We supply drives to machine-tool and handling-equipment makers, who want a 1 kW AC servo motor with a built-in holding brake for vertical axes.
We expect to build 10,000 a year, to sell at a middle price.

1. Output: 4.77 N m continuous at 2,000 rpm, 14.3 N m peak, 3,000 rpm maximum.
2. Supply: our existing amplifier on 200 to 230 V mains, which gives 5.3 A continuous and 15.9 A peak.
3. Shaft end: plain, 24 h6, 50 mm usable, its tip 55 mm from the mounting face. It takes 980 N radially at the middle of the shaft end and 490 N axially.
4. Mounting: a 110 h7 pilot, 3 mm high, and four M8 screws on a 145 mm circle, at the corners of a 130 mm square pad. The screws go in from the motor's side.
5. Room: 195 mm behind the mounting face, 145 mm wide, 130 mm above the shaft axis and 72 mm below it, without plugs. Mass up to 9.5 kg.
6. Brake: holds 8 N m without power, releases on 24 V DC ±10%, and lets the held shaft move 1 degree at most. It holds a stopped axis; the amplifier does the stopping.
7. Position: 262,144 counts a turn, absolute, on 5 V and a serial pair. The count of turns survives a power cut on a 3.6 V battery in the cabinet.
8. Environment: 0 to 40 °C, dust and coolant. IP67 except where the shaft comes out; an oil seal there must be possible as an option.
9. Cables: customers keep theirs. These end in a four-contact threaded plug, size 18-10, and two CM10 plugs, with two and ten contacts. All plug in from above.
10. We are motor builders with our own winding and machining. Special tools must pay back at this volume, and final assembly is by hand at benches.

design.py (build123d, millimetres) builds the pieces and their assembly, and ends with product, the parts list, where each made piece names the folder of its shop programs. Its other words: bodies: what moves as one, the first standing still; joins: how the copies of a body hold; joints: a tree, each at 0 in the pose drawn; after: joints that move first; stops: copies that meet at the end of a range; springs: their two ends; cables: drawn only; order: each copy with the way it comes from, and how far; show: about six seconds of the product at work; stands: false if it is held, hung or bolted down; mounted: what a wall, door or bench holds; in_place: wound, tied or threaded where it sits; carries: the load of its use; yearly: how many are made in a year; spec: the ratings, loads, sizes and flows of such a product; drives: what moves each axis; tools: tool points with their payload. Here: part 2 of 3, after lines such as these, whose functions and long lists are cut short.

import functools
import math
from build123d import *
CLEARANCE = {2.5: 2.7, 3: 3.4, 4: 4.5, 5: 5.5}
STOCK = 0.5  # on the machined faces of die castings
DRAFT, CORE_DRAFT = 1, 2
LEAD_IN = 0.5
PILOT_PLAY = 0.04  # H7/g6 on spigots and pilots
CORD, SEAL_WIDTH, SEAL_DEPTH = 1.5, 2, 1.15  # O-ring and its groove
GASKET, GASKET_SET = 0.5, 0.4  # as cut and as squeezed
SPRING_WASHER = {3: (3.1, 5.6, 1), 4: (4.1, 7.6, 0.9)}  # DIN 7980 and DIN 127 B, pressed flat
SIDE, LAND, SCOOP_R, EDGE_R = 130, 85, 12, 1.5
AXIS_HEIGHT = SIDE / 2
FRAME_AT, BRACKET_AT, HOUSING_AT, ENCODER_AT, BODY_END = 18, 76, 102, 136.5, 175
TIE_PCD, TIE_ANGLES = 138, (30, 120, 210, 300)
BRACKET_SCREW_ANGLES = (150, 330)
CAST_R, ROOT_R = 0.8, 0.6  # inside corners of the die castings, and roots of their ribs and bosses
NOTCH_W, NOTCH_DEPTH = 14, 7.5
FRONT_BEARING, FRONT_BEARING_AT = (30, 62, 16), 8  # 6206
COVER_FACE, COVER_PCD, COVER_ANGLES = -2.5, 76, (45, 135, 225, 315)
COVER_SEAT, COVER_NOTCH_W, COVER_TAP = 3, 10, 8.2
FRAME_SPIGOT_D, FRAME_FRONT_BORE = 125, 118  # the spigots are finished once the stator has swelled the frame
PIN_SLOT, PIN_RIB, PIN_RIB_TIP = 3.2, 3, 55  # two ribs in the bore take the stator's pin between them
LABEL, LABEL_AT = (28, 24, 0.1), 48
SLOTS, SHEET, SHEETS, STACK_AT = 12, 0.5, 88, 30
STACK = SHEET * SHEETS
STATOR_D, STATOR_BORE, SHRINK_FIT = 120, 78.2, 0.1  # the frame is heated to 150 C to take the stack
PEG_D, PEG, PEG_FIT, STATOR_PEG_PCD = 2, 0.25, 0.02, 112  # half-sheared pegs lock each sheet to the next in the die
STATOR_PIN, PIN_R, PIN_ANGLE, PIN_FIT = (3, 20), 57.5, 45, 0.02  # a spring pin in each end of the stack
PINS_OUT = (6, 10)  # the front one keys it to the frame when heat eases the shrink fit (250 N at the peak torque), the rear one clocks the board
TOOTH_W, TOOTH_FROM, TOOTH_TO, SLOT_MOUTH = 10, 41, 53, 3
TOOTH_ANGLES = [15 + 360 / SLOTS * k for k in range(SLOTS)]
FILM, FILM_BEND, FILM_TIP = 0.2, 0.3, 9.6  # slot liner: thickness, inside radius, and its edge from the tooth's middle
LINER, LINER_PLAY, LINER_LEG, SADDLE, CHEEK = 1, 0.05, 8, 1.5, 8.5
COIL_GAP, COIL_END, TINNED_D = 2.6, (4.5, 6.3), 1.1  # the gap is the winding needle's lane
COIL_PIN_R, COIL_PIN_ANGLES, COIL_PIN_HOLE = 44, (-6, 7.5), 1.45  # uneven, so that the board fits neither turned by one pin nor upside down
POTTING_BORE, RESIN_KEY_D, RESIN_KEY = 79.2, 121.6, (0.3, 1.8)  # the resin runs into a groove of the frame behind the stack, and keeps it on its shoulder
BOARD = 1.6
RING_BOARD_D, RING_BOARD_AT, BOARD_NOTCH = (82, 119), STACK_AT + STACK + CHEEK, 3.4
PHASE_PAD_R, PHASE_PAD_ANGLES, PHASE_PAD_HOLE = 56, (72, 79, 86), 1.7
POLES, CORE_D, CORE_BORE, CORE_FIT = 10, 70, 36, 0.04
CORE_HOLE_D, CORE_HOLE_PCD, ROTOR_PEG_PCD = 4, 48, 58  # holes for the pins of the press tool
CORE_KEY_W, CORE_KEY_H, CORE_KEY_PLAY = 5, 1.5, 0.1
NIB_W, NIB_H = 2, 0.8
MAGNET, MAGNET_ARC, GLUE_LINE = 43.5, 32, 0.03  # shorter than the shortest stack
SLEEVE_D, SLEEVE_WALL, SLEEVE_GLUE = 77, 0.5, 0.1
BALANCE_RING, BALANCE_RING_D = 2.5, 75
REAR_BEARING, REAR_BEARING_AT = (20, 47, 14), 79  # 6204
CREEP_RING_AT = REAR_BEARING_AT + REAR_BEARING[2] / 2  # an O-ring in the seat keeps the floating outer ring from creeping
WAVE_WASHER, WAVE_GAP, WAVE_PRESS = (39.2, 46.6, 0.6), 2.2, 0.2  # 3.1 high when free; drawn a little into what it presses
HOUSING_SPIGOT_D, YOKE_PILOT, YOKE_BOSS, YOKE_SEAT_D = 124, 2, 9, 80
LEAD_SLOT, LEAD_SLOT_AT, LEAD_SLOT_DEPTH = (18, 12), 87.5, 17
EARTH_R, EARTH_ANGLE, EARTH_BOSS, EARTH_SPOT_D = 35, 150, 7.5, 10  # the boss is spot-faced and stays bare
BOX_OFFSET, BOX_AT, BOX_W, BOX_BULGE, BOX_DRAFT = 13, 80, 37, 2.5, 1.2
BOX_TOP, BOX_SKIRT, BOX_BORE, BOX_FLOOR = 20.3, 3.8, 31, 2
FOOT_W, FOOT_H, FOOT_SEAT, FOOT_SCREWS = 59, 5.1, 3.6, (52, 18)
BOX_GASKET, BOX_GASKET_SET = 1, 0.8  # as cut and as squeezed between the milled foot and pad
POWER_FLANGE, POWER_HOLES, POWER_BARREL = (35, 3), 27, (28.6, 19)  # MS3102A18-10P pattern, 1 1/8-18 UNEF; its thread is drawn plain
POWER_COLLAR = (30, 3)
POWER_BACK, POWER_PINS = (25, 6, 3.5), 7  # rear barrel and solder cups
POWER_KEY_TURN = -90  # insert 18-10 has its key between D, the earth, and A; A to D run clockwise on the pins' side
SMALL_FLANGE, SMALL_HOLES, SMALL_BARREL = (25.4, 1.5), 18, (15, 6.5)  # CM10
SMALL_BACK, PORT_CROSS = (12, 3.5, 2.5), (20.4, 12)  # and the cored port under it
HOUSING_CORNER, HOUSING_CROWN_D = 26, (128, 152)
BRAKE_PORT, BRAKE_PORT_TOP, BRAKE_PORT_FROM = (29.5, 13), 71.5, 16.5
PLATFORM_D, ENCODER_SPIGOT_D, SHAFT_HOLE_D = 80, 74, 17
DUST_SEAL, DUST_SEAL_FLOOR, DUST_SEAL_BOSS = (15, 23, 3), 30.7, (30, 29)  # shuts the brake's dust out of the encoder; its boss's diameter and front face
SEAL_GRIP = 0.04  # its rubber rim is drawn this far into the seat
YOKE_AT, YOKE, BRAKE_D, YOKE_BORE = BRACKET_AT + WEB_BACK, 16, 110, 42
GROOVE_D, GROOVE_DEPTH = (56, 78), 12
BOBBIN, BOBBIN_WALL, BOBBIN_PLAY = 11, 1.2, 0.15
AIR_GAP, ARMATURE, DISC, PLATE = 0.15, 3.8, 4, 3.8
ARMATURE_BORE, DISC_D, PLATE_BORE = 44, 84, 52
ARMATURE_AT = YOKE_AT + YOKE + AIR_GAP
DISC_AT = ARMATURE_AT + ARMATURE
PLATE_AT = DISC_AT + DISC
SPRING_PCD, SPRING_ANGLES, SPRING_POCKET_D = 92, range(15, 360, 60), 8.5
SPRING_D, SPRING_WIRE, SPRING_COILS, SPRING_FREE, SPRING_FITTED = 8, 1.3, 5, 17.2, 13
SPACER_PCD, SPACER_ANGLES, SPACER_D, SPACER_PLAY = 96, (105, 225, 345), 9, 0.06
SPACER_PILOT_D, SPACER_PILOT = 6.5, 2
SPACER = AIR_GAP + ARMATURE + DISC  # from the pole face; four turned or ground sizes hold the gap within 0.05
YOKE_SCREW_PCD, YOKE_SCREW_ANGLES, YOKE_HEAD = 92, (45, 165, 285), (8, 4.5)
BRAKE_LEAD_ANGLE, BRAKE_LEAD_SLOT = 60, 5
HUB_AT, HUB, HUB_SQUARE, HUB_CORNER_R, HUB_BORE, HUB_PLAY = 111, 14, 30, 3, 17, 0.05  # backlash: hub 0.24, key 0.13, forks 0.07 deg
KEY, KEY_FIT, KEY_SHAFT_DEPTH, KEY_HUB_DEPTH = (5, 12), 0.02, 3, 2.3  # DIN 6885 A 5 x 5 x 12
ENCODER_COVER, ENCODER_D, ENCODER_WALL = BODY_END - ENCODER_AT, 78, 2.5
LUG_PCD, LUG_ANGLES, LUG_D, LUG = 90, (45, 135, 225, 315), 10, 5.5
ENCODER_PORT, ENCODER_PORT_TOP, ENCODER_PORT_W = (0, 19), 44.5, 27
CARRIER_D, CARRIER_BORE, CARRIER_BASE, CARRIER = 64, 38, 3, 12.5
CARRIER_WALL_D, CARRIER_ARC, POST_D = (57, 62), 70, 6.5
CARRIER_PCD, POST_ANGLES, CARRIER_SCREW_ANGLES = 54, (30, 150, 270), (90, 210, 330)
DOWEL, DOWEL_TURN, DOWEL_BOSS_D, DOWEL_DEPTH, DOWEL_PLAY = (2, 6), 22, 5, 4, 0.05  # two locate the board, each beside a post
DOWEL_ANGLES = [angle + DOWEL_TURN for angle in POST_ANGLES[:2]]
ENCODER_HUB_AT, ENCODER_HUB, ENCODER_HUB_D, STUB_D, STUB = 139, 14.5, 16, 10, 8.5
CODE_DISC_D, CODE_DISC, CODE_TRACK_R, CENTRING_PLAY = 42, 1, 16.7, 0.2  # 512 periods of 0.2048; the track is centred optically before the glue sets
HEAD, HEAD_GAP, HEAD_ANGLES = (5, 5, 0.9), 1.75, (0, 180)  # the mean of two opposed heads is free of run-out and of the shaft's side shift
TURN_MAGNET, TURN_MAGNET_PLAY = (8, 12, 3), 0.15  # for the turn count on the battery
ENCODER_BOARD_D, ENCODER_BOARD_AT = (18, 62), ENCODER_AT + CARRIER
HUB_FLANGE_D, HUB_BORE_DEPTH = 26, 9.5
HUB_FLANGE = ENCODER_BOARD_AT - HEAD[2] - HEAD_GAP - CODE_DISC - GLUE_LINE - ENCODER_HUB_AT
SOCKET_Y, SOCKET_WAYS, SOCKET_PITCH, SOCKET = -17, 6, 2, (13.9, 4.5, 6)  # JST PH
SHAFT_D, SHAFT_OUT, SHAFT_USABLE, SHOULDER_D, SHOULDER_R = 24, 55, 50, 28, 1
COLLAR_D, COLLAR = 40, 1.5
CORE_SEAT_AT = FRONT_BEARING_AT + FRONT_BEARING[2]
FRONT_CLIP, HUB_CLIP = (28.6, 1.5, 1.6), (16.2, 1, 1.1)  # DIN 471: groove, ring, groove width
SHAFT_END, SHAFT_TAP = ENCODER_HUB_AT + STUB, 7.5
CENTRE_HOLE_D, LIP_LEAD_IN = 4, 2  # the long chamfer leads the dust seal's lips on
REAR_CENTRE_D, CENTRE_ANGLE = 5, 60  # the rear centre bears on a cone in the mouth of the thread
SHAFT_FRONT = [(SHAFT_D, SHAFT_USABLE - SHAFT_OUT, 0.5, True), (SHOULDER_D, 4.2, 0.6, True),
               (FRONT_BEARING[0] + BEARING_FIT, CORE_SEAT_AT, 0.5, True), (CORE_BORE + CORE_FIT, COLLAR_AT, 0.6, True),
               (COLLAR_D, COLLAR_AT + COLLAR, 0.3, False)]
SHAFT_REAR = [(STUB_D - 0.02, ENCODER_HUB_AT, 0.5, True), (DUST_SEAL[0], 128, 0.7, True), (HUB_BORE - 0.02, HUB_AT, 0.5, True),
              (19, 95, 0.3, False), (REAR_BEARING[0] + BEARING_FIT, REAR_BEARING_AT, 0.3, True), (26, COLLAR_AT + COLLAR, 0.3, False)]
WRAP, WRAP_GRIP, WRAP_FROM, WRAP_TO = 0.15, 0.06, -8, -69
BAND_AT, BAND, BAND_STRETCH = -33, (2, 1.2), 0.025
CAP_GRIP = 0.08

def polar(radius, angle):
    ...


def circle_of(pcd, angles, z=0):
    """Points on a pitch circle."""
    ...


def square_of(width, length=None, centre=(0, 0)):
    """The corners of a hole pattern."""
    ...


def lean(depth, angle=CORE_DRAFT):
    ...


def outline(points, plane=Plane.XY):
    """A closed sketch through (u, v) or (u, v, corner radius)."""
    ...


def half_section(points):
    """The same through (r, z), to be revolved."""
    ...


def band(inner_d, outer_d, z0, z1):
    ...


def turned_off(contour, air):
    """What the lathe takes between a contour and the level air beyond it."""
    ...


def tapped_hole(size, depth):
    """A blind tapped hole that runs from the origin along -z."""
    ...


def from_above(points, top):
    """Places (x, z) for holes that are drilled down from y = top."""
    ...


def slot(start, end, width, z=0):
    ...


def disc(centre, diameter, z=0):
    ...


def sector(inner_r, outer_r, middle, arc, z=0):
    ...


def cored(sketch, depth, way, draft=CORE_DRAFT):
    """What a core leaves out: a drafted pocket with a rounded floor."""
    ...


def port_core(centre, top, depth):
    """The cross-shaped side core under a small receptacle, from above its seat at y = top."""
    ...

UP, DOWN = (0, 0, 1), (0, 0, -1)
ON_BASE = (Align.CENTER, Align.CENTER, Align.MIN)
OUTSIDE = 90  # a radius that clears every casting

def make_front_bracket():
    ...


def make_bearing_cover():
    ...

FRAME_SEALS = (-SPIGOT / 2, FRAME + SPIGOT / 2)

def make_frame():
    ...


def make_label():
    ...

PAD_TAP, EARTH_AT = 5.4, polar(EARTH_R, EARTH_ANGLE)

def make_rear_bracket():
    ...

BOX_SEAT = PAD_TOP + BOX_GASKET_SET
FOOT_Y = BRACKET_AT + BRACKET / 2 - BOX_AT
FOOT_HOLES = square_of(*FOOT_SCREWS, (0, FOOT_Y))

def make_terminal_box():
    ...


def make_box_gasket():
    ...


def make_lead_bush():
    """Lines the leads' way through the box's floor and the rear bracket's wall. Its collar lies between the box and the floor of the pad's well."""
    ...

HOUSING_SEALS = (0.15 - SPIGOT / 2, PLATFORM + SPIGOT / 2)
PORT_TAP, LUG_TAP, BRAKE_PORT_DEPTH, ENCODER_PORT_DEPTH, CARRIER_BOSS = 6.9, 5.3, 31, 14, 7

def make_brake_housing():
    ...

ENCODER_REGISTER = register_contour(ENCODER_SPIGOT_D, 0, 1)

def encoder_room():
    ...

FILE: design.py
@functools.cache
def cast_encoder_cover():
    mouth = ENCODER_D / 2 + lean(ENCODER_COVER + STOCK, DRAFT)
    with BuildPart() as casting:
        revolve(half_section([(0, -STOCK), (mouth, -STOCK), (ENCODER_D / 2, ENCODER_COVER, 3), (0, ENCODER_COVER)]), Axis.Z)
        for angle in LUG_ANGLES:
            extrude(slot(polar(ENCODER_D / 2 - 2, angle), polar(LUG_PCD / 2, angle), LUG_D, -STOCK), LUG + STOCK, taper=CORE_DRAFT)
            fillet(casting.edges(Select.NEW).filter_by(lambda edge: edge.center().Z > 0), ROOT_R)
        plan = square_of(ENCODER_PORT_W + 1, 24, (ENCODER_PORT[0], ENCODER_PORT_TOP + 0.9 - 12))
        extrude(outline([(*p, 1.5) for p in plan], Plane.XY.offset(-STOCK)), ENCODER_PORT[1] + ENCODER_PORT_W / 2 + STOCK, taper=DRAFT)
        fillet(casting.edges(Select.NEW).filter_by(lambda edge: edge.center().Z > 0), ROOT_R)
        add([encoder_room(), port_core(ENCODER_PORT, ENCODER_PORT_TOP, ENCODER_PORT_DEPTH)], mode=Mode.SUBTRACT)
        x, y = ENCODER_PORT_W / 2 - 4, ENCODER_PORT_TOP - 3.5
        add(cored(slot((-x, y), (x, y), 3.4, -STOCK), 7, UP, 3), mode=Mode.SUBTRACT)  # cores the boss's foot
        for point in circle_of(LUG_PCD, LUG_ANGLES):
            extrude(disc(point, CLEARANCE[3] + 0.4, LUG), LUG + STOCK, dir=DOWN, taper=CORE_DRAFT, mode=Mode.SUBTRACT)
    return casting.part


def make_encoder_cover():
    with BuildPart() as cover:
        add(cast_encoder_cover())
        revolve(turned_off([(OUTSIDE, 0), *ENCODER_REGISTER], -2), Axis.Z, mode=Mode.SUBTRACT)
        with BuildSketch(Plane.XZ.offset(-ENCODER_PORT_TOP)):
            Rectangle(SIDE, SIDE)
        extrude(amount=-2, mode=Mode.SUBTRACT)
        with Locations(from_above(square_of(SMALL_HOLES, centre=ENCODER_PORT), ENCODER_PORT_TOP)):
            add(tapped_hole(3, PORT_TAP), mode=Mode.SUBTRACT)
    return cover.part


# ================================================================ stator
def across_slot(side):
    """The points of a slot's first side, mirrored to the next tooth and in reverse order."""
    return [(*polar(math.hypot(*p[:2]), 360 / SLOTS - math.degrees(math.atan2(p[1], p[0]))), *p[2:]) for p in reversed(side)]


def slot_outline():
    """The slot between the tooth on +x and the next one, out through its mouth."""
    half = 180 / SLOTS
    mouth = lambda u: (u, lean(u, half) - SLOT_MOUTH / 2 / math.cos(math.radians(half)))
    side = [mouth(STATOR_BORE / 2 - 3), mouth(TOOTH_FROM), (TOOTH_FROM, TOOTH_W / 2, 0.3), (TOOTH_TO, TOOTH_W / 2, 0.3)]
    return [*side, (TOOTH_TO, lean(TOOTH_TO, half)), *across_slot(side)]


def interlocked(section, pegs, last):
    """A lamination with a pit below and a peg above at each place. The last of a pack is pierced there, and so parts it from the next."""
    with BuildPart() as lamination:
        extrude(section, SHEET)
        with Locations(pegs):
            Cylinder(PEG_D / 2, SHEET if last else PEG, align=ON_BASE, mode=Mode.SUBTRACT)
        if not last:
            with Locations([(x, y, SHEET) for x, y, _ in pegs]):
                Cylinder((PEG_D + PEG_FIT) / 2, PEG, align=ON_BASE)
    return lamination.part


STATOR_PEGS, PIN_TOOTH = circle_of(STATOR_PEG_PCD, range(0, 360, 60)), PIN_ANGLE - TOOTH_ANGLES[0]


def stator_section():
    with BuildSketch() as section:
        Circle((STATOR_D + SHRINK_FIT) / 2)
        Circle(STATOR_BORE / 2, mode=Mode.SUBTRACT)
        with PolarLocations(0, SLOTS):
            add(outline(slot_outline()), mode=Mode.SUBTRACT)
        with Locations(polar(PIN_R, PIN_TOOTH)):
            Circle(STATOR_PIN[0] / 2, mode=Mode.SUBTRACT)
    return section.sketch


def make_stator_lamination():
    return interlocked(stator_section(), STATOR_PEGS, last=False)


def make_stator_end_lamination():
    return interlocked(stator_section(), STATOR_PEGS, last=True)


def coil_half_width(u):
    """How far a coil or cheek may reach from its tooth's middle at the radius u."""
    return lean(u, 180 / SLOTS) - COIL_GAP / 2


def slot_wall(depth):
    """The line that runs round a slot at this depth from the iron, from one tooth's tip to the other's; with its bends' radii."""
    half, bend = 180 / SLOTS, FILM_BEND + FILM - depth
    side = [(TOOTH_FROM + depth, FILM_TIP), (TOOTH_FROM + depth, TOOTH_W / 2 + depth, bend), (TOOTH_TO - depth, TOOTH_W / 2 + depth, bend)]
    return [*side, (TOOTH_TO - depth, lean(TOOTH_TO - depth, half), bend), *across_slot(side)]


def make_slot_liner():
    """One folded film lines each slot from end to end, under the insulators' legs."""
    with BuildPart() as liner:
        extrude(outline([*slot_wall(0), *reversed(slot_wall(FILM))]), STACK)
    return liner.part


LINER_FROM, LINER_TO, LINER_SIDE = TOOTH_FROM + FILM + LINER_PLAY, TOOTH_TO - FILM - LINER_PLAY, TOOTH_W / 2 + FILM + LINER_PLAY
LINER_TIPS = coil_half_width(LINER_FROM), coil_half_width(LINER_TO - LINER)


def leg_section(side, reach=0):
    """The channel between the slot liner and one side of a coil."""
    inner, outer = (tip + reach for tip in LINER_TIPS)
    channel = [(LINER_FROM, inner), (LINER_FROM, LINER_SIDE, 0.5), (LINER_TO, LINER_SIDE, 0.5), (LINER_TO, outer), (LINER_TO - LINER, outer),
               (LINER_TO - LINER, LINER_SIDE + LINER), (LINER_FROM + LINER, LINER_SIDE + LINER), (LINER_FROM + LINER, inner)]
    return outline([(p[0], side * p[1], *p[2:]) for p in channel])


@functools.cache
def make_tooth_insulator():
    """A saddle with two cheeks on the tooth's end, and a leg that laps over the liner in each slot. The tooth lies on +x."""
    with BuildPart() as insulator:
        for side in (1, -1):
            extrude(leg_section(side), LINER_LEG, dir=DOWN, taper=0.52)
        for u, half in zip((LINER_FROM + LINER / 2, LINER_TO - LINER / 2), LINER_TIPS):
            extrude(outline(square_of(LINER, 2 * half, (u, 0))), CHEEK, taper=0.6)
        width = LINER_SIDE + LINER
        extrude(outline([(-width, 0), (width, 0), (width, SADDLE, LINER), (-width, SADDLE, LINER)], Plane.YZ.offset(LINER_FROM + LINER / 2)), LINER_TO - LINER_FROM - LINER)
    return insulator.part


@functools.cache
def make_coil():
    """The wound bundle on the tooth on +x, with its two tinned ends rising at the rear."""
    faces, length = (LINER_FROM + LINER, LINER_TO - LINER), STACK + 2 * SADDLE
    with BuildPart() as coil:
        for u, build in zip(faces, COIL_END):
            with BuildSketch(Plane.YZ.offset(u)):
                with Locations((0, STACK / 2)):
                    RectangleRounded(2 * coil_half_width(u), length + 2 * build, build + LINER)
        loft(ruled=True)
        with BuildSketch(Plane.YZ.offset(TOOTH_FROM)):
            with Locations((0, STACK / 2)):
                RectangleRounded(2 * (LINER_SIDE + LINER), length, LINER)
        extrude(amount=TOOTH_TO - TOOTH_FROM, mode=Mode.SUBTRACT)
        with Locations(circle_of(2 * COIL_PIN_R, COIL_PIN_ANGLES, STACK + 3)):
            Cylinder(TINNED_D / 2, CHEEK + BOARD - 2, align=ON_BASE)
    return coil.part


def make_potting():
    """Resin round both coil ends and in the slots, poured under vacuum in the frame round a mandrel. It leads the winding's heat to the frame."""
    half, gap, bore, lane_end = 180 / SLOTS, COIL_GAP - 0.1, POTTING_BORE / 2, TOOTH_TO + 1.3
    with BuildPart() as tooth:
        extrude(sector(bore, FRAME_FRONT_BORE / 2 - GLUE_LINE, 0, 2 * half), CHEEK + 0.5, dir=DOWN)
        extrude(sector(bore, STATOR_D / 2 - GLUE_LINE, 0, 2 * half, STACK), CHEEK)
        add([make_coil(), Pos(0, 0, STACK) * make_tooth_insulator(), Rot(180, 0, 0) * make_tooth_insulator()], mode=Mode.SUBTRACT)
    with BuildPart() as potting:
        with PolarLocations(0, SLOTS):
            add(tooth.solids().sort_by(SortBy.VOLUME)[-2:])
        with BuildSketch():
            with PolarLocations((bore + lane_end) / 2, SLOTS, half):
                Rectangle(lane_end - bore, gap)
        extrude(amount=STACK)
        with BuildSketch(Plane.XY.offset(LINER_LEG + GLUE_LINE)):  # behind the coils, between the insulators' legs
            with PolarLocations(0, SLOTS):
                add([leg_section(side, COIL_GAP / 3) for side in (1, -1)])
        extrude(amount=STACK - 2 * (LINER_LEG + GLUE_LINE))
        revolve(band(FRAME_FRONT_BORE, RESIN_KEY_D - 2 * GLUE_LINE, *(STACK + z for z in RESIN_KEY)), Axis.Z)
        with PolarLocations(PIN_RIB_TIP - GLUE_LINE, 1, PIN_TOOTH):  # the frame's ribs; the resin between them is left out
            Box(SIDE / 2, PIN_SLOT + 2 * PIN_RIB + 1.2, 2 * CHEEK, align=(Align.MIN, Align.CENTER, Align.MAX), mode=Mode.SUBTRACT)
        extrude(disc(polar(PIN_R, PIN_TOOTH), STATOR_PIN[0] + 2 * GLUE_LINE, STACK), CHEEK, mode=Mode.SUBTRACT)
    return potting.part


COIL_PINS = [tooth + angle for tooth in TOOTH_ANGLES for angle in COIL_PIN_ANGLES]


def make_connection_board():
    with BuildPart() as board:
        revolve(band(*RING_BOARD_D, 0, BOARD), Axis.Z)
        extrude(slot(polar(PIN_R, PIN_ANGLE), polar(RING_BOARD_D[1], PIN_ANGLE), BOARD_NOTCH), BOARD, mode=Mode.SUBTRACT)  # fits only over the stator's pin
        with Locations(circle_of(2 * COIL_PIN_R, COIL_PINS)):
            Hole(COIL_PIN_HOLE / 2)
        with Locations(circle_of(2 * PHASE_PAD_R, PHASE_PAD_ANGLES)):
            Hole(PHASE_PAD_HOLE / 2)
    return board.part


# ================================================================ rotor
def shaft_contour(steps, start, way, stock=0):
    """The shaft's outline from one end; stock lies on the ground diameters."""
    points, z = [], start
    for diameter, end, chamfer_size, ground in steps:
        r = diameter / 2 + stock * ground
        lead_in = LIP_LEAD_IN if diameter == DUST_SEAL[0] else chamfer_size
        points += [(r - chamfer_size, z), (r, z + way * lead_in), (r, end, SHOULDER_R) if diameter == SHAFT_D else (r, end)]
        z = end
    return points


FRONT_CLIP_GROOVE = (FRONT_BEARING_AT - FRONT_CLIP[2], FRONT_BEARING_AT)
HUB_CLIP_GROOVE = (HUB_AT + HUB, HUB_AT + HUB + HUB_CLIP[2])
CORE_KEYWAY = (CORE_SEAT_AT - 1, STACK_AT + STACK - 1)  # the cutter's path
CORE_KEYWAY_FLOOR = CORE_BORE / 2 - CORE_KEY_H - 0.3
HUB_KEYWAY_FLOOR = HUB_BORE / 2 - KEY_SHAFT_DEPTH


def make_shaft():
    with BuildPart() as shaft:
        revolve(half_section([(0, lean(CENTRE_HOLE_D / 2, 90 - CENTRE_ANGLE / 2) - SHAFT_OUT), (CENTRE_HOLE_D / 2, -SHAFT_OUT),
                              *shaft_contour(SHAFT_FRONT, -SHAFT_OUT, 1), *reversed(shaft_contour(SHAFT_REAR, SHAFT_END, -1)),
                              (REAR_CENTRE_D / 2, SHAFT_END), (0, SHAFT_END - lean(REAR_CENTRE_D / 2, 90 - CENTRE_ANGLE / 2))]), Axis.Z)
        revolve(band(FRONT_CLIP[0], COLLAR_D, *FRONT_CLIP_GROOVE), Axis.Z, mode=Mode.SUBTRACT)
        revolve(band(HUB_CLIP[0], COLLAR_D, *HUB_CLIP_GROOVE), Axis.Z, mode=Mode.SUBTRACT)
        with BuildSketch(Plane.XZ.offset(-CORE_KEYWAY_FLOOR)):
            add(slot((0, CORE_KEYWAY[0]), (0, CORE_KEYWAY[1]), CORE_KEY_W))
        extrude(amount=-5, mode=Mode.SUBTRACT)
        with BuildSketch(Plane.XZ.offset(-HUB_KEYWAY_FLOOR)):
            with Locations((0, HUB_AT + HUB / 2)):
                SlotOverall(KEY[1], KEY[0] - KEY_FIT, rotation=90)
        extrude(amount=-5, mode=Mode.SUBTRACT)
        with Locations((0, 0, SHAFT_END)):
            add(tapped_hole(4, SHAFT_TAP), mode=Mode.SUBTRACT)
    return shaft.part


ROTOR_PEGS = circle_of(ROTOR_PEG_PCD, [360 / POLES * k for k in range(1, POLES, 2)])


def rotor_section():
    with BuildSketch() as section:
        Circle(CORE_D / 2)
        with PolarLocations(CORE_D / 2, POLES, 180 / POLES):  # nibs that space the magnets
            RectangleRounded(2 * NIB_H, NIB_W, 0.3)
        Circle(CORE_BORE / 2, mode=Mode.SUBTRACT)
        with Locations((0, CORE_BORE / 2)):  # tongue in the shaft's keyway
            RectangleRounded(CORE_KEY_W - CORE_KEY_PLAY, 2 * CORE_KEY_H, 0.3)
        with PolarLocations(CORE_HOLE_PCD / 2, POLES // 2):
            Circle(CORE_HOLE_D / 2, mode=Mode.SUBTRACT)
    return section.sketch


def make_rotor_lamination():
    return interlocked(rotor_section(), ROTOR_PEGS, last=False)


def make_rotor_end_lamination():
    return interlocked(rotor_section(), ROTOR_PEGS, last=True)


def make_magnet():
    with BuildPart() as magnet:
        extrude(sector(CORE_D / 2 + GLUE_LINE, SLEEVE_D / 2 - SLEEVE_WALL - SLEEVE_GLUE, 0, MAGNET_ARC), MAGNET)
    return magnet.part


def make_ring(inner_d, outer_d, length):
    with BuildPart() as ring:
        revolve(band(inner_d, outer_d, 0, length), Axis.Z)
    return ring.part


def make_balance_ring():
    return make_ring(CORE_BORE, BALANCE_RING_D, BALANCE_RING)


def make_magnet_sleeve():
    return make_ring(SLEEVE_D - 2 * SLEEVE_WALL, SLEEVE_D, STACK + BALANCE_RING)


# ================================================================ brake
SPRING_POCKET, SPACER_SEAT = SPRING_FITTED - AIR_GAP, SPACER_PILOT + 0.4
YOKE_BORE_CONTOUR = [(YOKE_BORE / 2 + LEAD_IN, 0), (YOKE_BORE / 2, LEAD_IN), (YOKE_BORE / 2, YOKE)]


def make_magnet_body():
    with BuildPart() as body:
        revolve(half_section([*YOKE_BORE_CONTOUR, (BRAKE_D / 2 - LEAD_IN, YOKE), (BRAKE_D / 2, YOKE - LEAD_IN), (BRAKE_D / 2, LEAD_IN), (BRAKE_D / 2 - LEAD_IN, 0)]), Axis.Z)
        revolve(band(*GROOVE_D, YOKE - GROOVE_DEPTH, YOKE), Axis.Z, mode=Mode.SUBTRACT)
        extrude(slot(polar(GROOVE_D[1] / 2 - 4, BRAKE_LEAD_ANGLE), polar(BRAKE_D / 2 + 4, BRAKE_LEAD_ANGLE), BRAKE_LEAD_SLOT, YOKE), BRAKE_LEAD_SLOT, dir=DOWN, mode=Mode.SUBTRACT)
        with Locations(circle_of(SPRING_PCD, SPRING_ANGLES, YOKE)):
            Hole(SPRING_POCKET_D / 2, SPRING_POCKET)
        with Locations(circle_of(YOKE_SCREW_PCD, YOKE_SCREW_ANGLES, YOKE)):
            CounterBoreHole(CLEARANCE[4] / 2, YOKE_HEAD[0] / 2, YOKE_HEAD[1])
        with Locations(circle_of(SPACER_PCD, SPACER_ANGLES, YOKE)):
            Hole(SPACER_PILOT_D / 2, SPACER_SEAT)
            Hole(4 / 2)
    return body.part


BOBBIN_BORE_R, BOBBIN_R = GROOVE_D[0] / 2 + BOBBIN_PLAY, GROOVE_D[1] / 2 - 2 * BOBBIN_PLAY
BOBBIN_BARREL_R = BOBBIN_BORE_R + BOBBIN_WALL
WINDOW = [(BOBBIN_R, 0.85), (BOBBIN_BARREL_R, BOBBIN_WALL, 0.4), (BOBBIN_BARREL_R, BOBBIN - BOBBIN_WALL, 0.4), (BOBBIN_R, BOBBIN - 0.85)]


def make_bobbin():
    with BuildPart() as bobbin:
        revolve(half_section([(BOBBIN_BORE_R + 0.15, 0), (BOBBIN_R, 0), *WINDOW, (BOBBIN_R, BOBBIN), (BOBBIN_BORE_R, BOBBIN)]), Axis.Z)
    return bobbin.part


def make_brake_coil():
    with BuildPart() as coil:
        revolve(half_section(WINDOW), Axis.Z)
        revolve(band(2 * BOBBIN_R - 0.6, BRAKE_D, 0, BOBBIN), Axis.Z, mode=Mode.SUBTRACT)
    return coil.part


def make_brake_spring():
    return make_ring(SPRING_D - 2 * SPRING_WIRE, SPRING_D, SPRING_FITTED)


FORK_R, FORK_W, FORK_STOCK = SPACER_PCD / 2 - 0.5, SPACER_D + SPACER_PLAY, 0.3


@functools.cache
def blanked_armature():
    with BuildPart() as armature:
        with BuildSketch() as plate:
            Circle(BRAKE_D / 2)
            for angle in SPACER_ANGLES:
                add(slot(polar(FORK_R, angle), polar(BRAKE_D, angle), FORK_W - 2 * FORK_STOCK), mode=Mode.SUBTRACT)
            fillet(plate.vertices().filter_by(lambda v: math.hypot(v.X, v.Y) > BRAKE_D / 2 - 0.01 and abs(v.Y) > 1), 2)
            Circle(ARMATURE_BORE / 2, mode=Mode.SUBTRACT)
            with Locations(circle_of(YOKE_SCREW_PCD, YOKE_SCREW_ANGLES)):  # the brake's fixing screws pass here
                Circle(YOKE_HEAD[0] / 2, mode=Mode.SUBTRACT)
        extrude(amount=ARMATURE)
    return armature.part


def make_armature():
    with BuildPart() as armature:
        add(blanked_armature())
        for angle in SPACER_ANGLES:  # milled forks that slide on the spacers and take the torque
            extrude(slot(polar(FORK_R, angle), polar(BRAKE_D, angle), FORK_W), ARMATURE, mode=Mode.SUBTRACT)
    return armature.part


DISC_SQUARE, DISC_CORNER_R, DISC_STOCK = HUB_SQUARE + HUB_PLAY, HUB_CORNER_R - 0.5, 0.3


@functools.cache
def pressed_friction_disc():
    with BuildPart() as lining:
        extrude(disc((0, 0), DISC_D, -DISC_STOCK), DISC + 2 * DISC_STOCK, taper=DRAFT)
        with BuildSketch(Plane.XY.offset(-DISC_STOCK)):
            RectangleRounded(DISC_SQUARE - 2 * DISC_STOCK, DISC_SQUARE - 2 * DISC_STOCK, DISC_CORNER_R)
        extrude(amount=DISC + 2 * DISC_STOCK, taper=-DRAFT, mode=Mode.SUBTRACT)
    return lining.part


def make_friction_disc():
    with BuildPart() as lining:
        add(pressed_friction_disc())
        split(bisect_by=Plane.XY, keep=Keep.TOP)
        split(bisect_by=Plane.XY.offset(DISC), keep=Keep.BOTTOM)
        with BuildSketch():
            RectangleRounded(DISC_SQUARE, DISC_SQUARE, DISC_CORNER_R)
        extrude(amount=DISC, mode=Mode.SUBTRACT)
    return lining.part


def make_fixed_plate():
    with BuildPart() as plate:
        revolve(band(PLATE_BORE, BRAKE_D, 0, PLATE), Axis.Z)
        with Locations(circle_of(SPACER_PCD, SPACER_ANGLES)):
            Hole(CLEARANCE[4] / 2)
        with Locations(circle_of(YOKE_SCREW_PCD, YOKE_SCREW_ANGLES)):  # the brake's fixing screws pass here
            Hole(YOKE_HEAD[0] / 2)
    return plate.part


SPACER_R, SPACER_PILOT_R = SPACER_D / 2, (SPACER_PILOT_D - PILOT_PLAY) / 2
SPACER_CONTOUR = [(SPACER_PILOT_R - 0.3, -SPACER_PILOT), (SPACER_PILOT_R, 0.3 - SPACER_PILOT), (SPACER_PILOT_R, 0), (SPACER_R, 0),
                  (SPACER_R, SPACER - 0.2), (SPACER_R - 0.2, SPACER)]


def make_spacer():
    with BuildPart() as spacer:
        revolve(half_section([(CLEARANCE[4] / 2, -SPACER_PILOT), *SPACER_CONTOUR, (CLEARANCE[4] / 2, SPACER)]), Axis.Z)
    return spacer.part


def hub_outline(inset=0, stock=0, z=0):
    """Stock lies on the flats only."""
    return outline([(*p, HUB_CORNER_R - inset + 3 * stock) for p in square_of(HUB_SQUARE + 2 * (stock - inset))], Plane.XY.offset(z))

def keyed_bore(bore):
    with BuildSketch() as sketch:
        Circle(bore / 2)
        with Locations((0, HUB_BORE / 2 + KEY_HUB_DEPTH)):
            RectangleRounded(KEY[0] + KEY_FIT, HUB_BORE / 2, 0.25, align=(Align.CENTER, Align.MAX))
    return sketch.sketch


def make_brake_hub(bore=HUB_BORE, stock=0):
    with BuildPart() as hub:
        extrude(hub_outline(0.25), HUB)
        chamfer(hub.edges().filter_by(Plane.XY), LEAD_IN)
        extrude(hub_outline(stock=stock, z=LEAD_IN), HUB - 2 * LEAD_IN)  # leaves a land for the punches' rims
        extrude(keyed_bore(bore), HUB, mode=Mode.SUBTRACT)
    return hub.part


# ================================================================ encoder
CARRIER_R = (CARRIER_D - PILOT_PLAY) / 2
CARRIER_CONTOUR = [(CARRIER_BORE / 2 - 1, 0), (CARRIER_R - LEAD_IN, 0), (CARRIER_R, LEAD_IN), (CARRIER_R, CARRIER_BASE + 0.5)]
POST_TAP = 5.2


@functools.cache
def cast_encoder_carrier():
    height = CARRIER - CARRIER_BASE + STOCK
    with BuildPart() as casting:
        revolve(half_section([(CARRIER_BORE / 2, -STOCK), (CARRIER_R + 0.6, -STOCK), (CARRIER_R + 0.45, CARRIER_BASE), (CARRIER_BORE / 2 + 0.2, CARRIER_BASE)]), Axis.Z)
        with BuildPart(mode=Mode.PRIVATE) as wall:
            extrude(sector(CARRIER_WALL_D[0] / 2, CARRIER_WALL_D[1] / 2, 0, CARRIER_ARC, CARRIER_BASE), height, taper=CORE_DRAFT)
            for angle, diameter in ((0, POST_D), (DOWEL_TURN, DOWEL_BOSS_D)):
                extrude(disc(polar(CARRIER_PCD / 2, angle), diameter + 0.7, CARRIER_BASE), height, taper=CORE_DRAFT)
                fillet(wall.edges(Select.NEW).filter_by(lambda edge: edge.length > height - 0.5), ROOT_R + 0.4)
        with PolarLocations(0, len(POST_ANGLES), POST_ANGLES[0]):
            add(wall.part)
        fillet(casting.edges().filter_by_position(Axis.Z, CARRIER_BASE - 0.1, CARRIER_BASE + 0.1).filter_by(lambda edge: not edge.is_closed), ROOT_R)
        for point in circle_of(CARRIER_PCD, CARRIER_SCREW_ANGLES):
            extrude(disc(point, CLEARANCE[3] + 0.3, CARRIER_BASE), CARRIER_BASE + STOCK, dir=DOWN, taper=CORE_DRAFT, mode=Mode.SUBTRACT)
    return casting.part


def make_encoder_carrier():
    with BuildPart() as carrier:
        add(cast_encoder_carrier())
        revolve(turned_off([*CARRIER_CONTOUR, (CARRIER_R + 2, CARRIER_BASE + 0.5)], -2), Axis.Z, mode=Mode.SUBTRACT)
        split(bisect_by=Plane.XY.offset(CARRIER), keep=Keep.BOTTOM)
        with Locations(circle_of(CARRIER_PCD, POST_ANGLES, CARRIER)):
            add(tapped_hole(2.5, POST_TAP), mode=Mode.SUBTRACT)
        with Locations(circle_of(CARRIER_PCD, DOWEL_ANGLES, CARRIER)):
            Hole((DOWEL[0] - PIN_FIT) / 2, DOWEL_DEPTH + 1)
    return carrier.part


HUB_NOSE_R, HUB_TIP_R, TURN_MAGNET_SEAT = (ENCODER_HUB_D - CENTRING_PLAY) / 2, (TURN_MAGNET[0] - TURN_MAGNET_PLAY) / 2, ENCODER_HUB - TURN_MAGNET[2]
ENCODER_HUB_CONTOUR = [(HUB_TIP_R - 0.3, ENCODER_HUB), (HUB_TIP_R, ENCODER_HUB - 0.3), (HUB_TIP_R, TURN_MAGNET_SEAT),
                       (HUB_NOSE_R - LEAD_IN, TURN_MAGNET_SEAT), (HUB_NOSE_R, TURN_MAGNET_SEAT - LEAD_IN), (HUB_NOSE_R, HUB_FLANGE),
                       (HUB_FLANGE_D / 2 - 0.3, HUB_FLANGE), (HUB_FLANGE_D / 2, HUB_FLANGE - 0.3), (HUB_FLANGE_D / 2, 0.3), (HUB_FLANGE_D / 2 - 0.3, 0)]
ENCODER_HUB_BORE = [(STUB_D / 2 + 0.3, 0), (STUB_D / 2, 0.3), (STUB_D / 2, HUB_BORE_DEPTH)]


def make_encoder_hub():
    """Clamped against the shaft's shoulder by its screw, at any angle: its phase to the magnets is measured on the finished motor and stored on the board."""
    with BuildPart() as hub:
        revolve(half_section([*ENCODER_HUB_CONTOUR, *ENCODER_HUB_BORE, (CLEARANCE[4] / 2, HUB_BORE_DEPTH), (CLEARANCE[4] / 2, ENCODER_HUB)]), Axis.Z)
    return hub.part


def make_code_disc():
    return make_ring(ENCODER_HUB_D, CODE_DISC_D, CODE_DISC)


SOCKET_PINS = [(SOCKET_PITCH * (k - (SOCKET_WAYS - 1) / 2), 0) for k in range(SOCKET_WAYS)]


def make_encoder_board():
    with BuildPart() as board:
        revolve(band(*ENCODER_BOARD_D, 0, BOARD), Axis.Z)
        with Locations(circle_of(CARRIER_PCD, POST_ANGLES)):
            Hole(CLEARANCE[2.5] / 2)
        with Locations(circle_of(CARRIER_PCD, DOWEL_ANGLES)):
            Hole((DOWEL[0] + DOWEL_PLAY) / 2)
        with Locations([(x, SOCKET_Y) for x, _ in SOCKET_PINS]):
            Hole(0.75 / 2)
    return board.part


def make_read_head():
    with BuildPart() as head:
        Box(*HEAD, align=ON_BASE)
    return head.part


def plug_outline(grip=0):
    """The plug's section, with the rib that keys it."""
    with BuildSketch() as sketch:
        Rectangle(SOCKET[0] - 1.2 + grip, SOCKET[1] - 1.2 + grip)
        with Locations((0, SOCKET[1] / 4)):
            Rectangle(7, SOCKET[1] / 2)
    return sketch.sketch


def make_encoder_socket():
    with BuildPart() as socket:
        Box(*SOCKET, align=ON_BASE)
        extrude(Pos(0, 0, 1.5) * plug_outline(), SOCKET[2], mode=Mode.SUBTRACT)
        with BuildSketch():
            with Locations(SOCKET_PINS):
                Rectangle(0.5, 0.5)
        extrude(amount=-BOARD - 0.8)
    return socket.part


PLUG_TOP, PLUG_GRIP = 8, 0.06


def make_encoder_plug():
    with BuildPart() as plug:
        extrude(Pos(0, 0, 1.5) * plug_outline(PLUG_GRIP), SOCKET[2] - 1.5)
        with Locations((0, 0, SOCKET[2])):
            Box(*SOCKET[:2], PLUG_TOP - SOCKET[2], align=ON_BASE)
    return plug.part


# ================================================================ bought parts
def make_receptacle(flange, holes, barrel, back, pins, pin_d, collar=None):
    """A square-flange box receptacle with its key, pins and solder cups; the flange stands on z = 0."""
    floor = flange[1] + barrel[1] * 0.25
    with BuildPart() as receptacle:
        with BuildSketch():
            RectangleRounded(flange[0], flange[0], 3)
            with Locations(square_of(holes)):
                Circle(CLEARANCE[3] / 2, mode=Mode.SUBTRACT)
        extrude(amount=flange[1])
        top, r = flange[1] + barrel[1], barrel[0] / 2
        if collar:
            extrude(disc((0, 0), collar[0], flange[1]), collar[1])
        revolve(half_section([(0, -back[1]), (back[0] / 2, -back[1]), (back[0] / 2, 0), (r, 0), (r, top - 0.6), (r - 0.6, top),
                              (0.85 * r, top), (0.85 * r, floor), (0, floor)]), Axis.Z)
        with Locations((0, 0.85 * r, floor)):
            Box(r / 6, r / 6, top - floor - 1, align=ON_BASE)
        with Locations([(x, y, -back[1] - back[2]) for x, y in pins]):
            Cylinder(pin_d / 2, top + back[1] + back[2] - barrel[1] / 5, align=ON_BASE)
    return receptacle.part


BRAKE_PINS = [(-2, 0), (2, 0)]
ENCODER_PINS = [(x, y) for y, row in ((-2.4, (-2.4, 0, 2.4)), (0, (-3.6, -1.2, 1.2, 3.6)), (2.4, (-2.4, 0, 2.4))) for x in row]


def make_receptacle_gasket(flange, holes, back):
    with BuildPart() as gasket:
        with BuildSketch():
            RectangleRounded(flange[0], flange[0], 3)
            Circle(back[0] / 2 + 0.75, mode=Mode.SUBTRACT)
            with Locations(square_of(holes)):
                Circle(CLEARANCE[3] / 2, mode=Mode.SUBTRACT)
        extrude(amount=GASKET)
    return gasket.part


def make_power_cap():
    """z = 0 lies on the receptacle's rim."""
    r = (POWER_BARREL[0] - CAP_GRIP) / 2
    with BuildPart() as cap:
        revolve(half_section([(0, 0), (r, 0), (r, -13.5), (r + 0.9, -13.5, 0.4), (r + 1, -1.8), (r + 1.6, -1.6), (r + 1.8, 1.1, 0.6),
                              (r + 2.9, 1.2), (r + 2.9, 2, 0.3), (0, 2)]), Axis.Z)
    return cap.part


def make_small_cap():
    r = (SMALL_BARREL[0] - CAP_GRIP) / 2
    with BuildPart() as cap:
        revolve(half_section([(0, 0), (r, 0), (r, -6.2), (r + 1, -6.2), (r + 1, 0), (r + 3, 0, 0.4), (r + 3, 2, 0.4), (0, 2)]), Axis.Z)
    return cap.part


def make_shaft_wrap():
    with BuildPart() as wrap:
        revolve(band(SHAFT_D - WRAP_GRIP, SHAFT_D + 2 * WRAP, WRAP_TO - 5, WRAP_FROM), Axis.Z)
        split(bisect_by=Plane((0, 0, WRAP_TO), z_dir=(0, 0.2, 1)))
    return wrap.part


def make_band():
    bore = (SHAFT_D + 2 * WRAP) * (1 - BAND_STRETCH)
    return make_ring(bore, bore + 2 * BAND[1], BAND[0])


def make_inner_ring(bore, outside, width):
    r, shoulder = bore / 2, bore / 2 + 0.16 * (outside - bore)
    with BuildPart() as ring:
        revolve(half_section([(r, 0, 1), (shoulder, 0), (shoulder, width), (r, width, 1)]), Axis.Z)
        with Locations((0, 0, width / 2)):  # raceway
            Torus((bore + outside) / 4, 0.15 * (outside - bore) + 0.02, mode=Mode.SUBTRACT)
    return ring.part


def make_outer_ring(bore, outside, width):
    """With the cage, balls and both seals."""
    r, lip, shoulder = outside / 2, bore / 2 + 0.16 * (outside - bore) + 0.05, outside / 2 - 0.16 * (outside - bore)
    with BuildPart() as ring:
        revolve(half_section([(lip, 0.6), (shoulder, 0.6), (shoulder, 0), (r, 0, 1), (r, width, 1), (shoulder, width), (shoulder, width - 0.6), (lip, width - 0.6)]), Axis.Z)
        with Locations((0, 0, width / 2)):  # the balls' path
            Torus((bore + outside) / 4, 0.15 * (outside - bore))
    return ring.part


def make_circlip(groove, thickness, lug, back, hole, lug_w, gap):
    """DIN 471, sprung into its groove."""
    inner, across = groove / 2, (gap + lug_w) / 2
    with BuildPart() as ring:
        with BuildSketch() as flat:
            with Locations((0, 0.2 * back)):
                Circle(inner + 0.8 * back)
            with Locations((-across, -0.6 * inner), (across, -0.6 * inner)):
                Rectangle(lug_w, inner + lug, align=(Align.CENTER, Align.MAX))
            Circle(inner + lug, mode=Mode.INTERSECT)
            Circle(inner, mode=Mode.SUBTRACT)
            Rectangle(gap, inner + 2 * lug, align=(Align.CENTER, Align.MAX), mode=Mode.SUBTRACT)
            fillet(flat.vertices(), 0.15 * back)
            down = math.sqrt((inner + lug - hole) ** 2 - across**2)
            with Locations((-across, -down), (across, -down)):
                Circle(hole / 2, mode=Mode.SUBTRACT)
        extrude(amount=thickness)
    return ring.part


def wave_edge(radius):
    wave = (WAVE_GAP + WAVE_PRESS - WAVE_WASHER[2]) / 2
    return Edge.make_spline([(*polar(radius, a), wave + polar(wave, 3 * a)[0]) for a in range(0, 360, 10)], periodic=True)


def make_wave_washer():
    with BuildPart() as washer:
        extrude(Face.make_surface_from_curves(wave_edge(WAVE_WASHER[0] / 2), wave_edge(WAVE_WASHER[1] / 2)), amount=WAVE_WASHER[2], dir=UP)
    return washer.part


def make_key():
    with BuildPart() as key:
        with BuildSketch():
            SlotOverall(KEY[1], KEY[0])
        extrude(amount=KEY[0])
        chamfer(key.edges().filter_by(Plane.XY), 0.3)
    return key.part


TAG, TAG_REACH = 0.5, 13


def make_earth_tag():
    with BuildPart() as tag:
        with BuildSketch():
            Circle(4)
            add(slot((0, 0), (TAG_REACH, 0), 4))
            Circle(4.3 / 2, mode=Mode.SUBTRACT)
            with PolarLocations(4.3 / 2, 8, 22.5):  # between the teeth, which are drawn pressed flat
                Rectangle(1.6, 0.7, mode=Mode.SUBTRACT)
            with Locations((TAG_REACH, 0)):
                Circle(1, mode=Mode.SUBTRACT)
        extrude(amount=TAG)
    return tag.part


def make_spring_washer(size):
    bore, outside, thickness = SPRING_WASHER[size]
    with BuildPart() as washer:
        add(make_ring(bore, outside, thickness))
        with Locations(Location((outside / 2, 0, thickness / 2), (30, 0, 0))):
            Box(outside / 2, 0.25, 4 * thickness, mode=Mode.SUBTRACT)
    return washer.part


def make_dowel(diameter, length):
    """A plain pin with chamfered ends, as ISO 2338."""
    with BuildPart() as dowel:
        Cylinder(diameter / 2, length, align=ON_BASE)
        chamfer(dowel.edges().filter_by(GeomType.CIRCLE), diameter / 10)
    return dowel.part


def make_spring_pin():
    """ISO 8752, drawn a little into its hole; its slot faces +y."""
    diameter, length = STATOR_PIN
    with BuildPart() as pin:
        add(make_dowel(diameter + PIN_FIT, length))
        Hole(0.3 * diameter)
        Box(0.12 * diameter, diameter, length, align=(Align.CENTER, Align.MIN, Align.MIN), mode=Mode.SUBTRACT)
    return pin.part


def make_dust_seal():
    """A carrier ring with two lips, drawn as they sit on the shaft, and the grease's room between them."""
    r, rim, width = DUST_SEAL[0] / 2, DUST_SEAL[1] / 2 + SEAL_GRIP, DUST_SEAL[2]
    lip = [(r + 1.6, 0), (r + 1.4, 0.6), (r, 0.2), (r, 0.5), (r + 1.4, 1.3)]
    with BuildPart() as seal:
        revolve(half_section([(rim - 0.3, 0), *lip, *[(u, width - z) for u, z in reversed(lip)], (rim, width), (rim, 0.5)]), Axis.Z)
    return seal.part


def make_o_ring(bore):
    with BuildPart() as ring:
        Torus((bore + CORD) / 2, CORD / 2)
    return ring.part


def make_screw(size, length, head):
    """head: "socket" (ISO 4762), "button" (ISO 7380) or "pan" (ISO 7045)."""
    d, k, key = {("socket", 3): (5.5, 3, 2.5), ("socket", 4): (7, 4, 3), ("socket", 5): (8.5, 5, 4), ("button", 4): (7.6, 2.2, 2.5),
                 ("pan", 2.5): (5, 2.1, 0), ("pan", 3): (5.6, 2.4, 0), ("pan", 4): (8, 3.1, 0)}[head, size]
    crown = {"socket": [(d / 2, 0.9 * k), (0.45 * d, k)], "button": [(d / 2, 0.2 * k), (0.38 * d, 0.7 * k), (0.22 * d, k)], "pan": [(d / 2, k, 0.55 * k)]}[head]
    with BuildPart() as screw:
        revolve(half_section([(0, -length), (0.38 * size, -length), (size / 2, 0.12 * size - length), (size / 2, 0), (d / 2, 0), *crown, (0, k)]), Axis.Z)
        with BuildSketch(Plane.XY.offset(k)):
            if key:
                RegularPolygon(key / 2, 6, major_radius=False)
            else:
                Rectangle(size, size / 5)
                Rectangle(size / 5, size)
        extrude(amount=-0.55 * k, mode=Mode.SUBTRACT)
    return screw.part


# ================================================================ places
def at(station, angle=0):
    """On the motor's axis, with z to the rear."""
    return Plane((0, station, AXIS_HEIGHT), x_dir=(-1, 0, 0), z_dir=(0, 1, 0)).location * Rot(0, 0, angle)


FORWARD = Rot(180, 0, 0)  # turns a piece to face the shaft end


def around(station, pcd, angles):
    return [at(station) * Pos(point) for point in circle_of(pcd, angles)]


def spot(x, y, station):
    """A point of the motor's own axes in the product's."""
    return [round(-x, 2), round(station, 2), round(y + AXIS_HEIGHT, 2)]


POWER_SEAT = BOX_SEAT + BOX_TOP + GASKET_SET
BOX_PLACE = Pos(spot(-BOX_OFFSET, BOX_SEAT, BOX_AT))
POWER_PLACE = Pos(spot(-BOX_OFFSET, POWER_SEAT, BOX_AT))
SMALL_SEATS = [(BRAKE_PORT[0], BRAKE_PORT_TOP + GASKET_SET, HOUSING_AT + BRAKE_PORT[1]), (ENCODER_PORT[0], ENCODER_PORT_TOP + GASKET_SET, ENCODER_AT + ENCODER_PORT[1])]
SMALL_PLACES = [Pos(spot(*seat)) for seat in SMALL_SEATS]
UNDER, UNDER_BOX = Pos(0, 0, -(GASKET + GASKET_SET) / 2), Pos(0, 0, -(BOX_GASKET + BOX_GASKET_SET) / 2)  # a gasket in the middle of its gap
WASHER_PLACES = [*[BOX_PLACE * Pos(x, y, FOOT_SEAT) for x, y in FOOT_HOLES], *[POWER_PLACE * Pos(x, y, POWER_FLANGE[1]) for x, y in square_of(POWER_HOLES)]]
EARTH_FACE = YOKE_AT - EARTH_BOSS
EARTH_PLACE = at(EARTH_FACE - TAG) * Pos(EARTH_AT) * FORWARD
SOCKET_PLACE = at(ENCODER_BOARD_AT + BOARD) * Pos(0, SOCKET_Y)
SPRING_FLOOR = ARMATURE_AT - SPRING_FITTED

if __name__ == "__main__":
    stator_lamination, rotor_lamination, insulator, coil, magnet = make_stator_lamination(), make_rotor_lamination(), make_tooth_insulator(), make_coil(), make_magnet()
    balance_ring, spring, spacer, small_cap = make_balance_ring(), make_brake_spring(), make_spacer(), make_small_cap()
    frame_o_ring, small_gasket = make_o_ring(FRAME_SPIGOT_D - 2 * CORD), make_receptacle_gasket(SMALL_FLANGE, SMALL_HOLES, SMALL_BACK)
    m5x25, m5x40, m5x65 = (make_screw(5, length, "socket") for length in (25, 40, 65))
    m4x10, m4x20, m3x10 = make_screw(4, 10, "socket"), make_screw(4, 20, "socket"), make_screw(3, 10, "socket")
    button_m4x25, pan_m3x8, pan_m25x6 = make_screw(4, 25, "button"), make_screw(3, 8, "pan"), make_screw(2.5, 6, "pan")
    slot_liner, spring_pin, read_head, dowel = make_slot_liner(), make_spring_pin(), make_read_head(), make_dowel(*DOWEL)
    washer, on_washer = make_spring_washer(3), Pos(0, 0, SPRING_WASHER[3][2])
    assembly = Compound(children=[
        at(0) * make_front_bracket(),  # Front bracket-1
        at(0) * make_bearing_cover(),  # Bearing cover-1
        at(FRAME_AT) * make_frame(),  # Frame-1
        at(BRACKET_AT) * make_rear_bracket(),  # Rear bracket-1
        at(HOUSING_AT) * make_brake_housing(),  # Brake housing-1
        at(ENCODER_AT) * make_encoder_cover(),  # Encoder cover-1
        BOX_PLACE * make_terminal_box(),  # Terminal box-1
        BOX_PLACE * Pos(0, FOOT_Y) * UNDER_BOX * make_box_gasket(),  # Box gasket-1
        BOX_PLACE * Pos(0, LEAD_SLOT_AT - BOX_AT) * make_lead_bush(),  # Lead bush-1
        Plane((-SIDE / 2, LABEL_AT, AXIS_HEIGHT), x_dir=(0, -1, 0), z_dir=(-1, 0, 0)).location * make_label(),  # Label-1
        *[at(STACK_AT + k * SHEET, TOOTH_ANGLES[0]) * stator_lamination for k in range(SHEETS - 1)],  # Stator lamination
        at(STACK_AT + STACK - SHEET, TOOTH_ANGLES[0]) * make_stator_end_lamination(),  # Stator end lamination-1
        *[at(station, PIN_ANGLE) * Pos(PIN_R, 0) * spring_pin for station in (STACK_AT - PINS_OUT[0], STACK_AT + STACK + PINS_OUT[1] - STATOR_PIN[1])],  # Stator pin
        *[at(STACK_AT, angle) * slot_liner for angle in TOOTH_ANGLES],  # Slot liner
        *[at(STACK_AT, angle) * FORWARD * insulator for angle in TOOTH_ANGLES],  # Tooth insulator
        *[at(STACK_AT + STACK, angle) * insulator for angle in TOOTH_ANGLES],  # Tooth insulator
        *[at(STACK_AT, angle) * coil for angle in TOOTH_ANGLES],  # Coil
        at(STACK_AT, TOOTH_ANGLES[0]) * make_potting(),  # Potting-1
        at(RING_BOARD_AT) * make_connection_board(),  # Connection board-1
        at(0) * make_shaft(),  # Shaft-1
        *[at(STACK_AT + k * SHEET) * rotor_lamination for k in range(SHEETS - 1)],  # Rotor lamination
        at(STACK_AT + STACK - SHEET) * make_rotor_end_lamination(),  # Rotor end lamination-1
        *[at(STACK_AT + STACK - MAGNET, 360 / POLES * k) * magnet for k in range(POLES)],  # Magnet
        *[at(station) * balance_ring for station in (STACK_AT + STACK, STACK_AT - BALANCE_RING)],  # Balance ring
        at(STACK_AT - BALANCE_RING / 2) * make_magnet_sleeve(),  # Magnet sleeve-1
        at(FRONT_BEARING_AT) * make_inner_ring(*FRONT_BEARING),  # Front bearing inner ring-1
        at(FRONT_BEARING_AT) * make_outer_ring(*FRONT_BEARING),  # Front bearing outer ring-1
        at(REAR_BEARING_AT) * make_inner_ring(*REAR_BEARING),  # Rear bearing inner ring-1
        at(REAR_BEARING_AT) * make_outer_ring(*REAR_BEARING),  # Rear bearing outer ring-1
        at(FRONT_BEARING_AT - FRONT_CLIP[1]) * make_circlip(*FRONT_CLIP[:2], 5, 3.5, 2, 4, 4.2),  # Bearing circlip-1
        at(REAR_BEARING_AT + REAR_BEARING[2] - WAVE_PRESS / 2) * make_wave_washer(),  # Wave washer-1
        at(YOKE_AT) * make_magnet_body(),  # Magnet body-1
        at(YOKE_AT + YOKE - GROOVE_DEPTH) * make_bobbin(),  # Bobbin-1
        at(YOKE_AT + YOKE - GROOVE_DEPTH) * make_brake_coil(),  # Brake coil-1
        *[place * spring for place in around(SPRING_FLOOR, SPRING_PCD, SPRING_ANGLES)],  # Brake spring
        *[place * spacer for place in around(PLATE_AT - SPACER, SPACER_PCD, SPACER_ANGLES)],  # Spacer
        at(ARMATURE_AT) * make_armature(),  # Armature-1
        at(DISC_AT) * make_friction_disc(),  # Friction disc-1
        at(PLATE_AT) * make_fixed_plate(),  # Fixed plate-1
        at(HUB_AT) * make_brake_hub(),  # Brake hub-1
        Pos(spot(0, HUB_KEYWAY_FLOOR, HUB_AT + HUB / 2)) * Rot(0, 0, 90) * make_key(),  # Key-1
        at(HUB_AT + HUB) * make_circlip(*HUB_CLIP[:2], 3.8, 2.3, 1.7, 3.4, 3.3),  # Hub circlip-1
        at(ENCODER_AT) * make_encoder_carrier(),  # Encoder carrier-1
        at(ENCODER_HUB_AT) * make_encoder_hub(),  # Encoder hub-1
        at(ENCODER_HUB_AT + HUB_FLANGE + GLUE_LINE) * make_code_disc(),  # Code disc-1
        at(ENCODER_HUB_AT + TURN_MAGNET_SEAT) * make_ring(*TURN_MAGNET),  # Turn magnet-1
        at(ENCODER_BOARD_AT) * make_encoder_board(),  # Encoder board-1
        *[place * read_head for place in around(ENCODER_BOARD_AT - HEAD[2], 2 * CODE_TRACK_R, HEAD_ANGLES)],  # Read head
        *[place * dowel for place in around(ENCODER_BOARD_AT - DOWEL_DEPTH, CARRIER_PCD, DOWEL_ANGLES)],  # Board dowel
        SOCKET_PLACE * make_encoder_socket(),  # Encoder socket-1
        SOCKET_PLACE * make_encoder_plug(),  # Encoder plug-1
        POWER_PLACE * Rot(0, 0, POWER_KEY_TURN) * make_receptacle(POWER_FLANGE, POWER_HOLES, POWER_BARREL, POWER_BACK, square_of(POWER_PINS), 2.4, POWER_COLLAR),  # Power receptacle-1
        SMALL_PLACES[0] * make_receptacle(SMALL_FLANGE, SMALL_HOLES, SMALL_BARREL, SMALL_BACK, BRAKE_PINS, 1.6),  # Brake receptacle-1
        SMALL_PLACES[1] * make_receptacle(SMALL_FLANGE, SMALL_HOLES, SMALL_BARREL, SMALL_BACK, ENCODER_PINS, 1),  # Encoder receptacle-1
        POWER_PLACE * UNDER * make_receptacle_gasket(POWER_FLANGE, POWER_HOLES, POWER_BACK),  # Power gasket-1
        *[place * UNDER * small_gasket for place in SMALL_PLACES],  # Small gasket
        POWER_PLACE * Pos(0, 0, POWER_FLANGE[1] + POWER_BARREL[1]) * make_power_cap(),  # Power cap-1
        *[place * Pos(0, 0, SMALL_FLANGE[1] + SMALL_BARREL[1]) * small_cap for place in SMALL_PLACES],  # Small cap
        at(0) * make_shaft_wrap(),  # Shaft wrap-1
        at(BAND_AT - BAND[0] / 2) * make_band(),  # Rubber band-1
        *[at(FRAME_AT + middle) * frame_o_ring for middle in FRAME_SEALS],  # Frame O-ring
        at(HOUSING_AT + HOUSING_SEALS[0]) * make_o_ring(HOUSING_SPIGOT_D - 2 * CORD),  # Housing O-ring-1
        at(HOUSING_AT + HOUSING_SEALS[1]) * make_o_ring(ENCODER_SPIGOT_D - 2 * CORD),  # Encoder O-ring-1
        at(CREEP_RING_AT) * make_o_ring(REAR_BEARING[1]),  # Bearing O-ring-1
        at(HOUSING_AT + DUST_SEAL_FLOOR) * make_dust_seal(),  # Dust seal-1
        at(EARTH_FACE - TAG) * Pos(EARTH_AT) * Rot(0, 0, EARTH_ANGLE) * make_earth_tag(),  # Earth tag-1
        EARTH_PLACE * make_spring_washer(4),  # Earth washer-1
        EARTH_PLACE * Pos(0, 0, SPRING_WASHER[4][2]) * make_screw(4, 8, "pan"),  # Earth screw-1
        *[place * FORWARD * m5x25 for place in around(NOTCH_DEPTH, TIE_PCD, TIE_ANGLES)],  # Flange screw
        *[place * m5x40 for place in around(HOUSING_AT, TIE_PCD, BRACKET_SCREW_ANGLES)],  # Bracket screw
        *[place * m5x65 for place in around(HOUSING_AT + HOUSING_CORNER, TIE_PCD, TIE_ANGLES)],  # Tie screw
        *[place * FORWARD * m4x10 for place in around(COVER_SEAT, COVER_PCD, COVER_ANGLES)],  # Cover screw
        at(ENCODER_HUB_AT + ENCODER_HUB) * make_screw(4, 12, "socket"),  # Hub screw-1
        *[place * m4x20 for place in around(YOKE_AT + YOKE - YOKE_HEAD[1], YOKE_SCREW_PCD, YOKE_SCREW_ANGLES)],  # Brake screw
        *[place * button_m4x25 for place in around(PLATE_AT + PLATE, SPACER_PCD, SPACER_ANGLES)],  # Plate screw
        *[place * pan_m3x8 for place in around(ENCODER_AT + CARRIER_BASE, CARRIER_PCD, CARRIER_SCREW_ANGLES)],  # Carrier screw
        *[place * pan_m25x6 for place in around(ENCODER_BOARD_AT + BOARD, CARRIER_PCD, POST_ANGLES)],  # Board screw
        *[place * m3x10 for place in around(ENCODER_AT + LUG, LUG_PCD, LUG_ANGLES)],  # Encoder screw
        *[place * washer for place in WASHER_PLACES],  # Spring washer
        *[place * on_washer * m3x10 for place in WASHER_PLACES[:4]],  # Box screw
        *[place * on_washer * m3x10 for place in WASHER_PLACES[4:]],  # Power screw
        *[place * Pos(x, y, SMALL_FLANGE[1]) * pan_m3x8 for place in SMALL_PLACES for x, y in square_of(SMALL_HOLES)],  # Receptacle screw
    ])


# ================================================================ product
def copies(name, count, first=1):
    return [f"{name}-{k}" for k in range(first, first + count)]


def made(name, material, finish, **more):
    return {name: {"folder": name.lower().replace(" ", "_"), "material": material, "finish": finish, **more}}


def bought(name, what, **more):
    return {name: {"bought": what, **more}}


def locked_screw(name, size):
    return bought(name, f"{size} with locking patch", finish="zinc steel")


FRONT, REAR, ABOVE, BELOW = [0, -1, 0], [0, 1, 0], [0, 0, 1], [0, 0, -1]
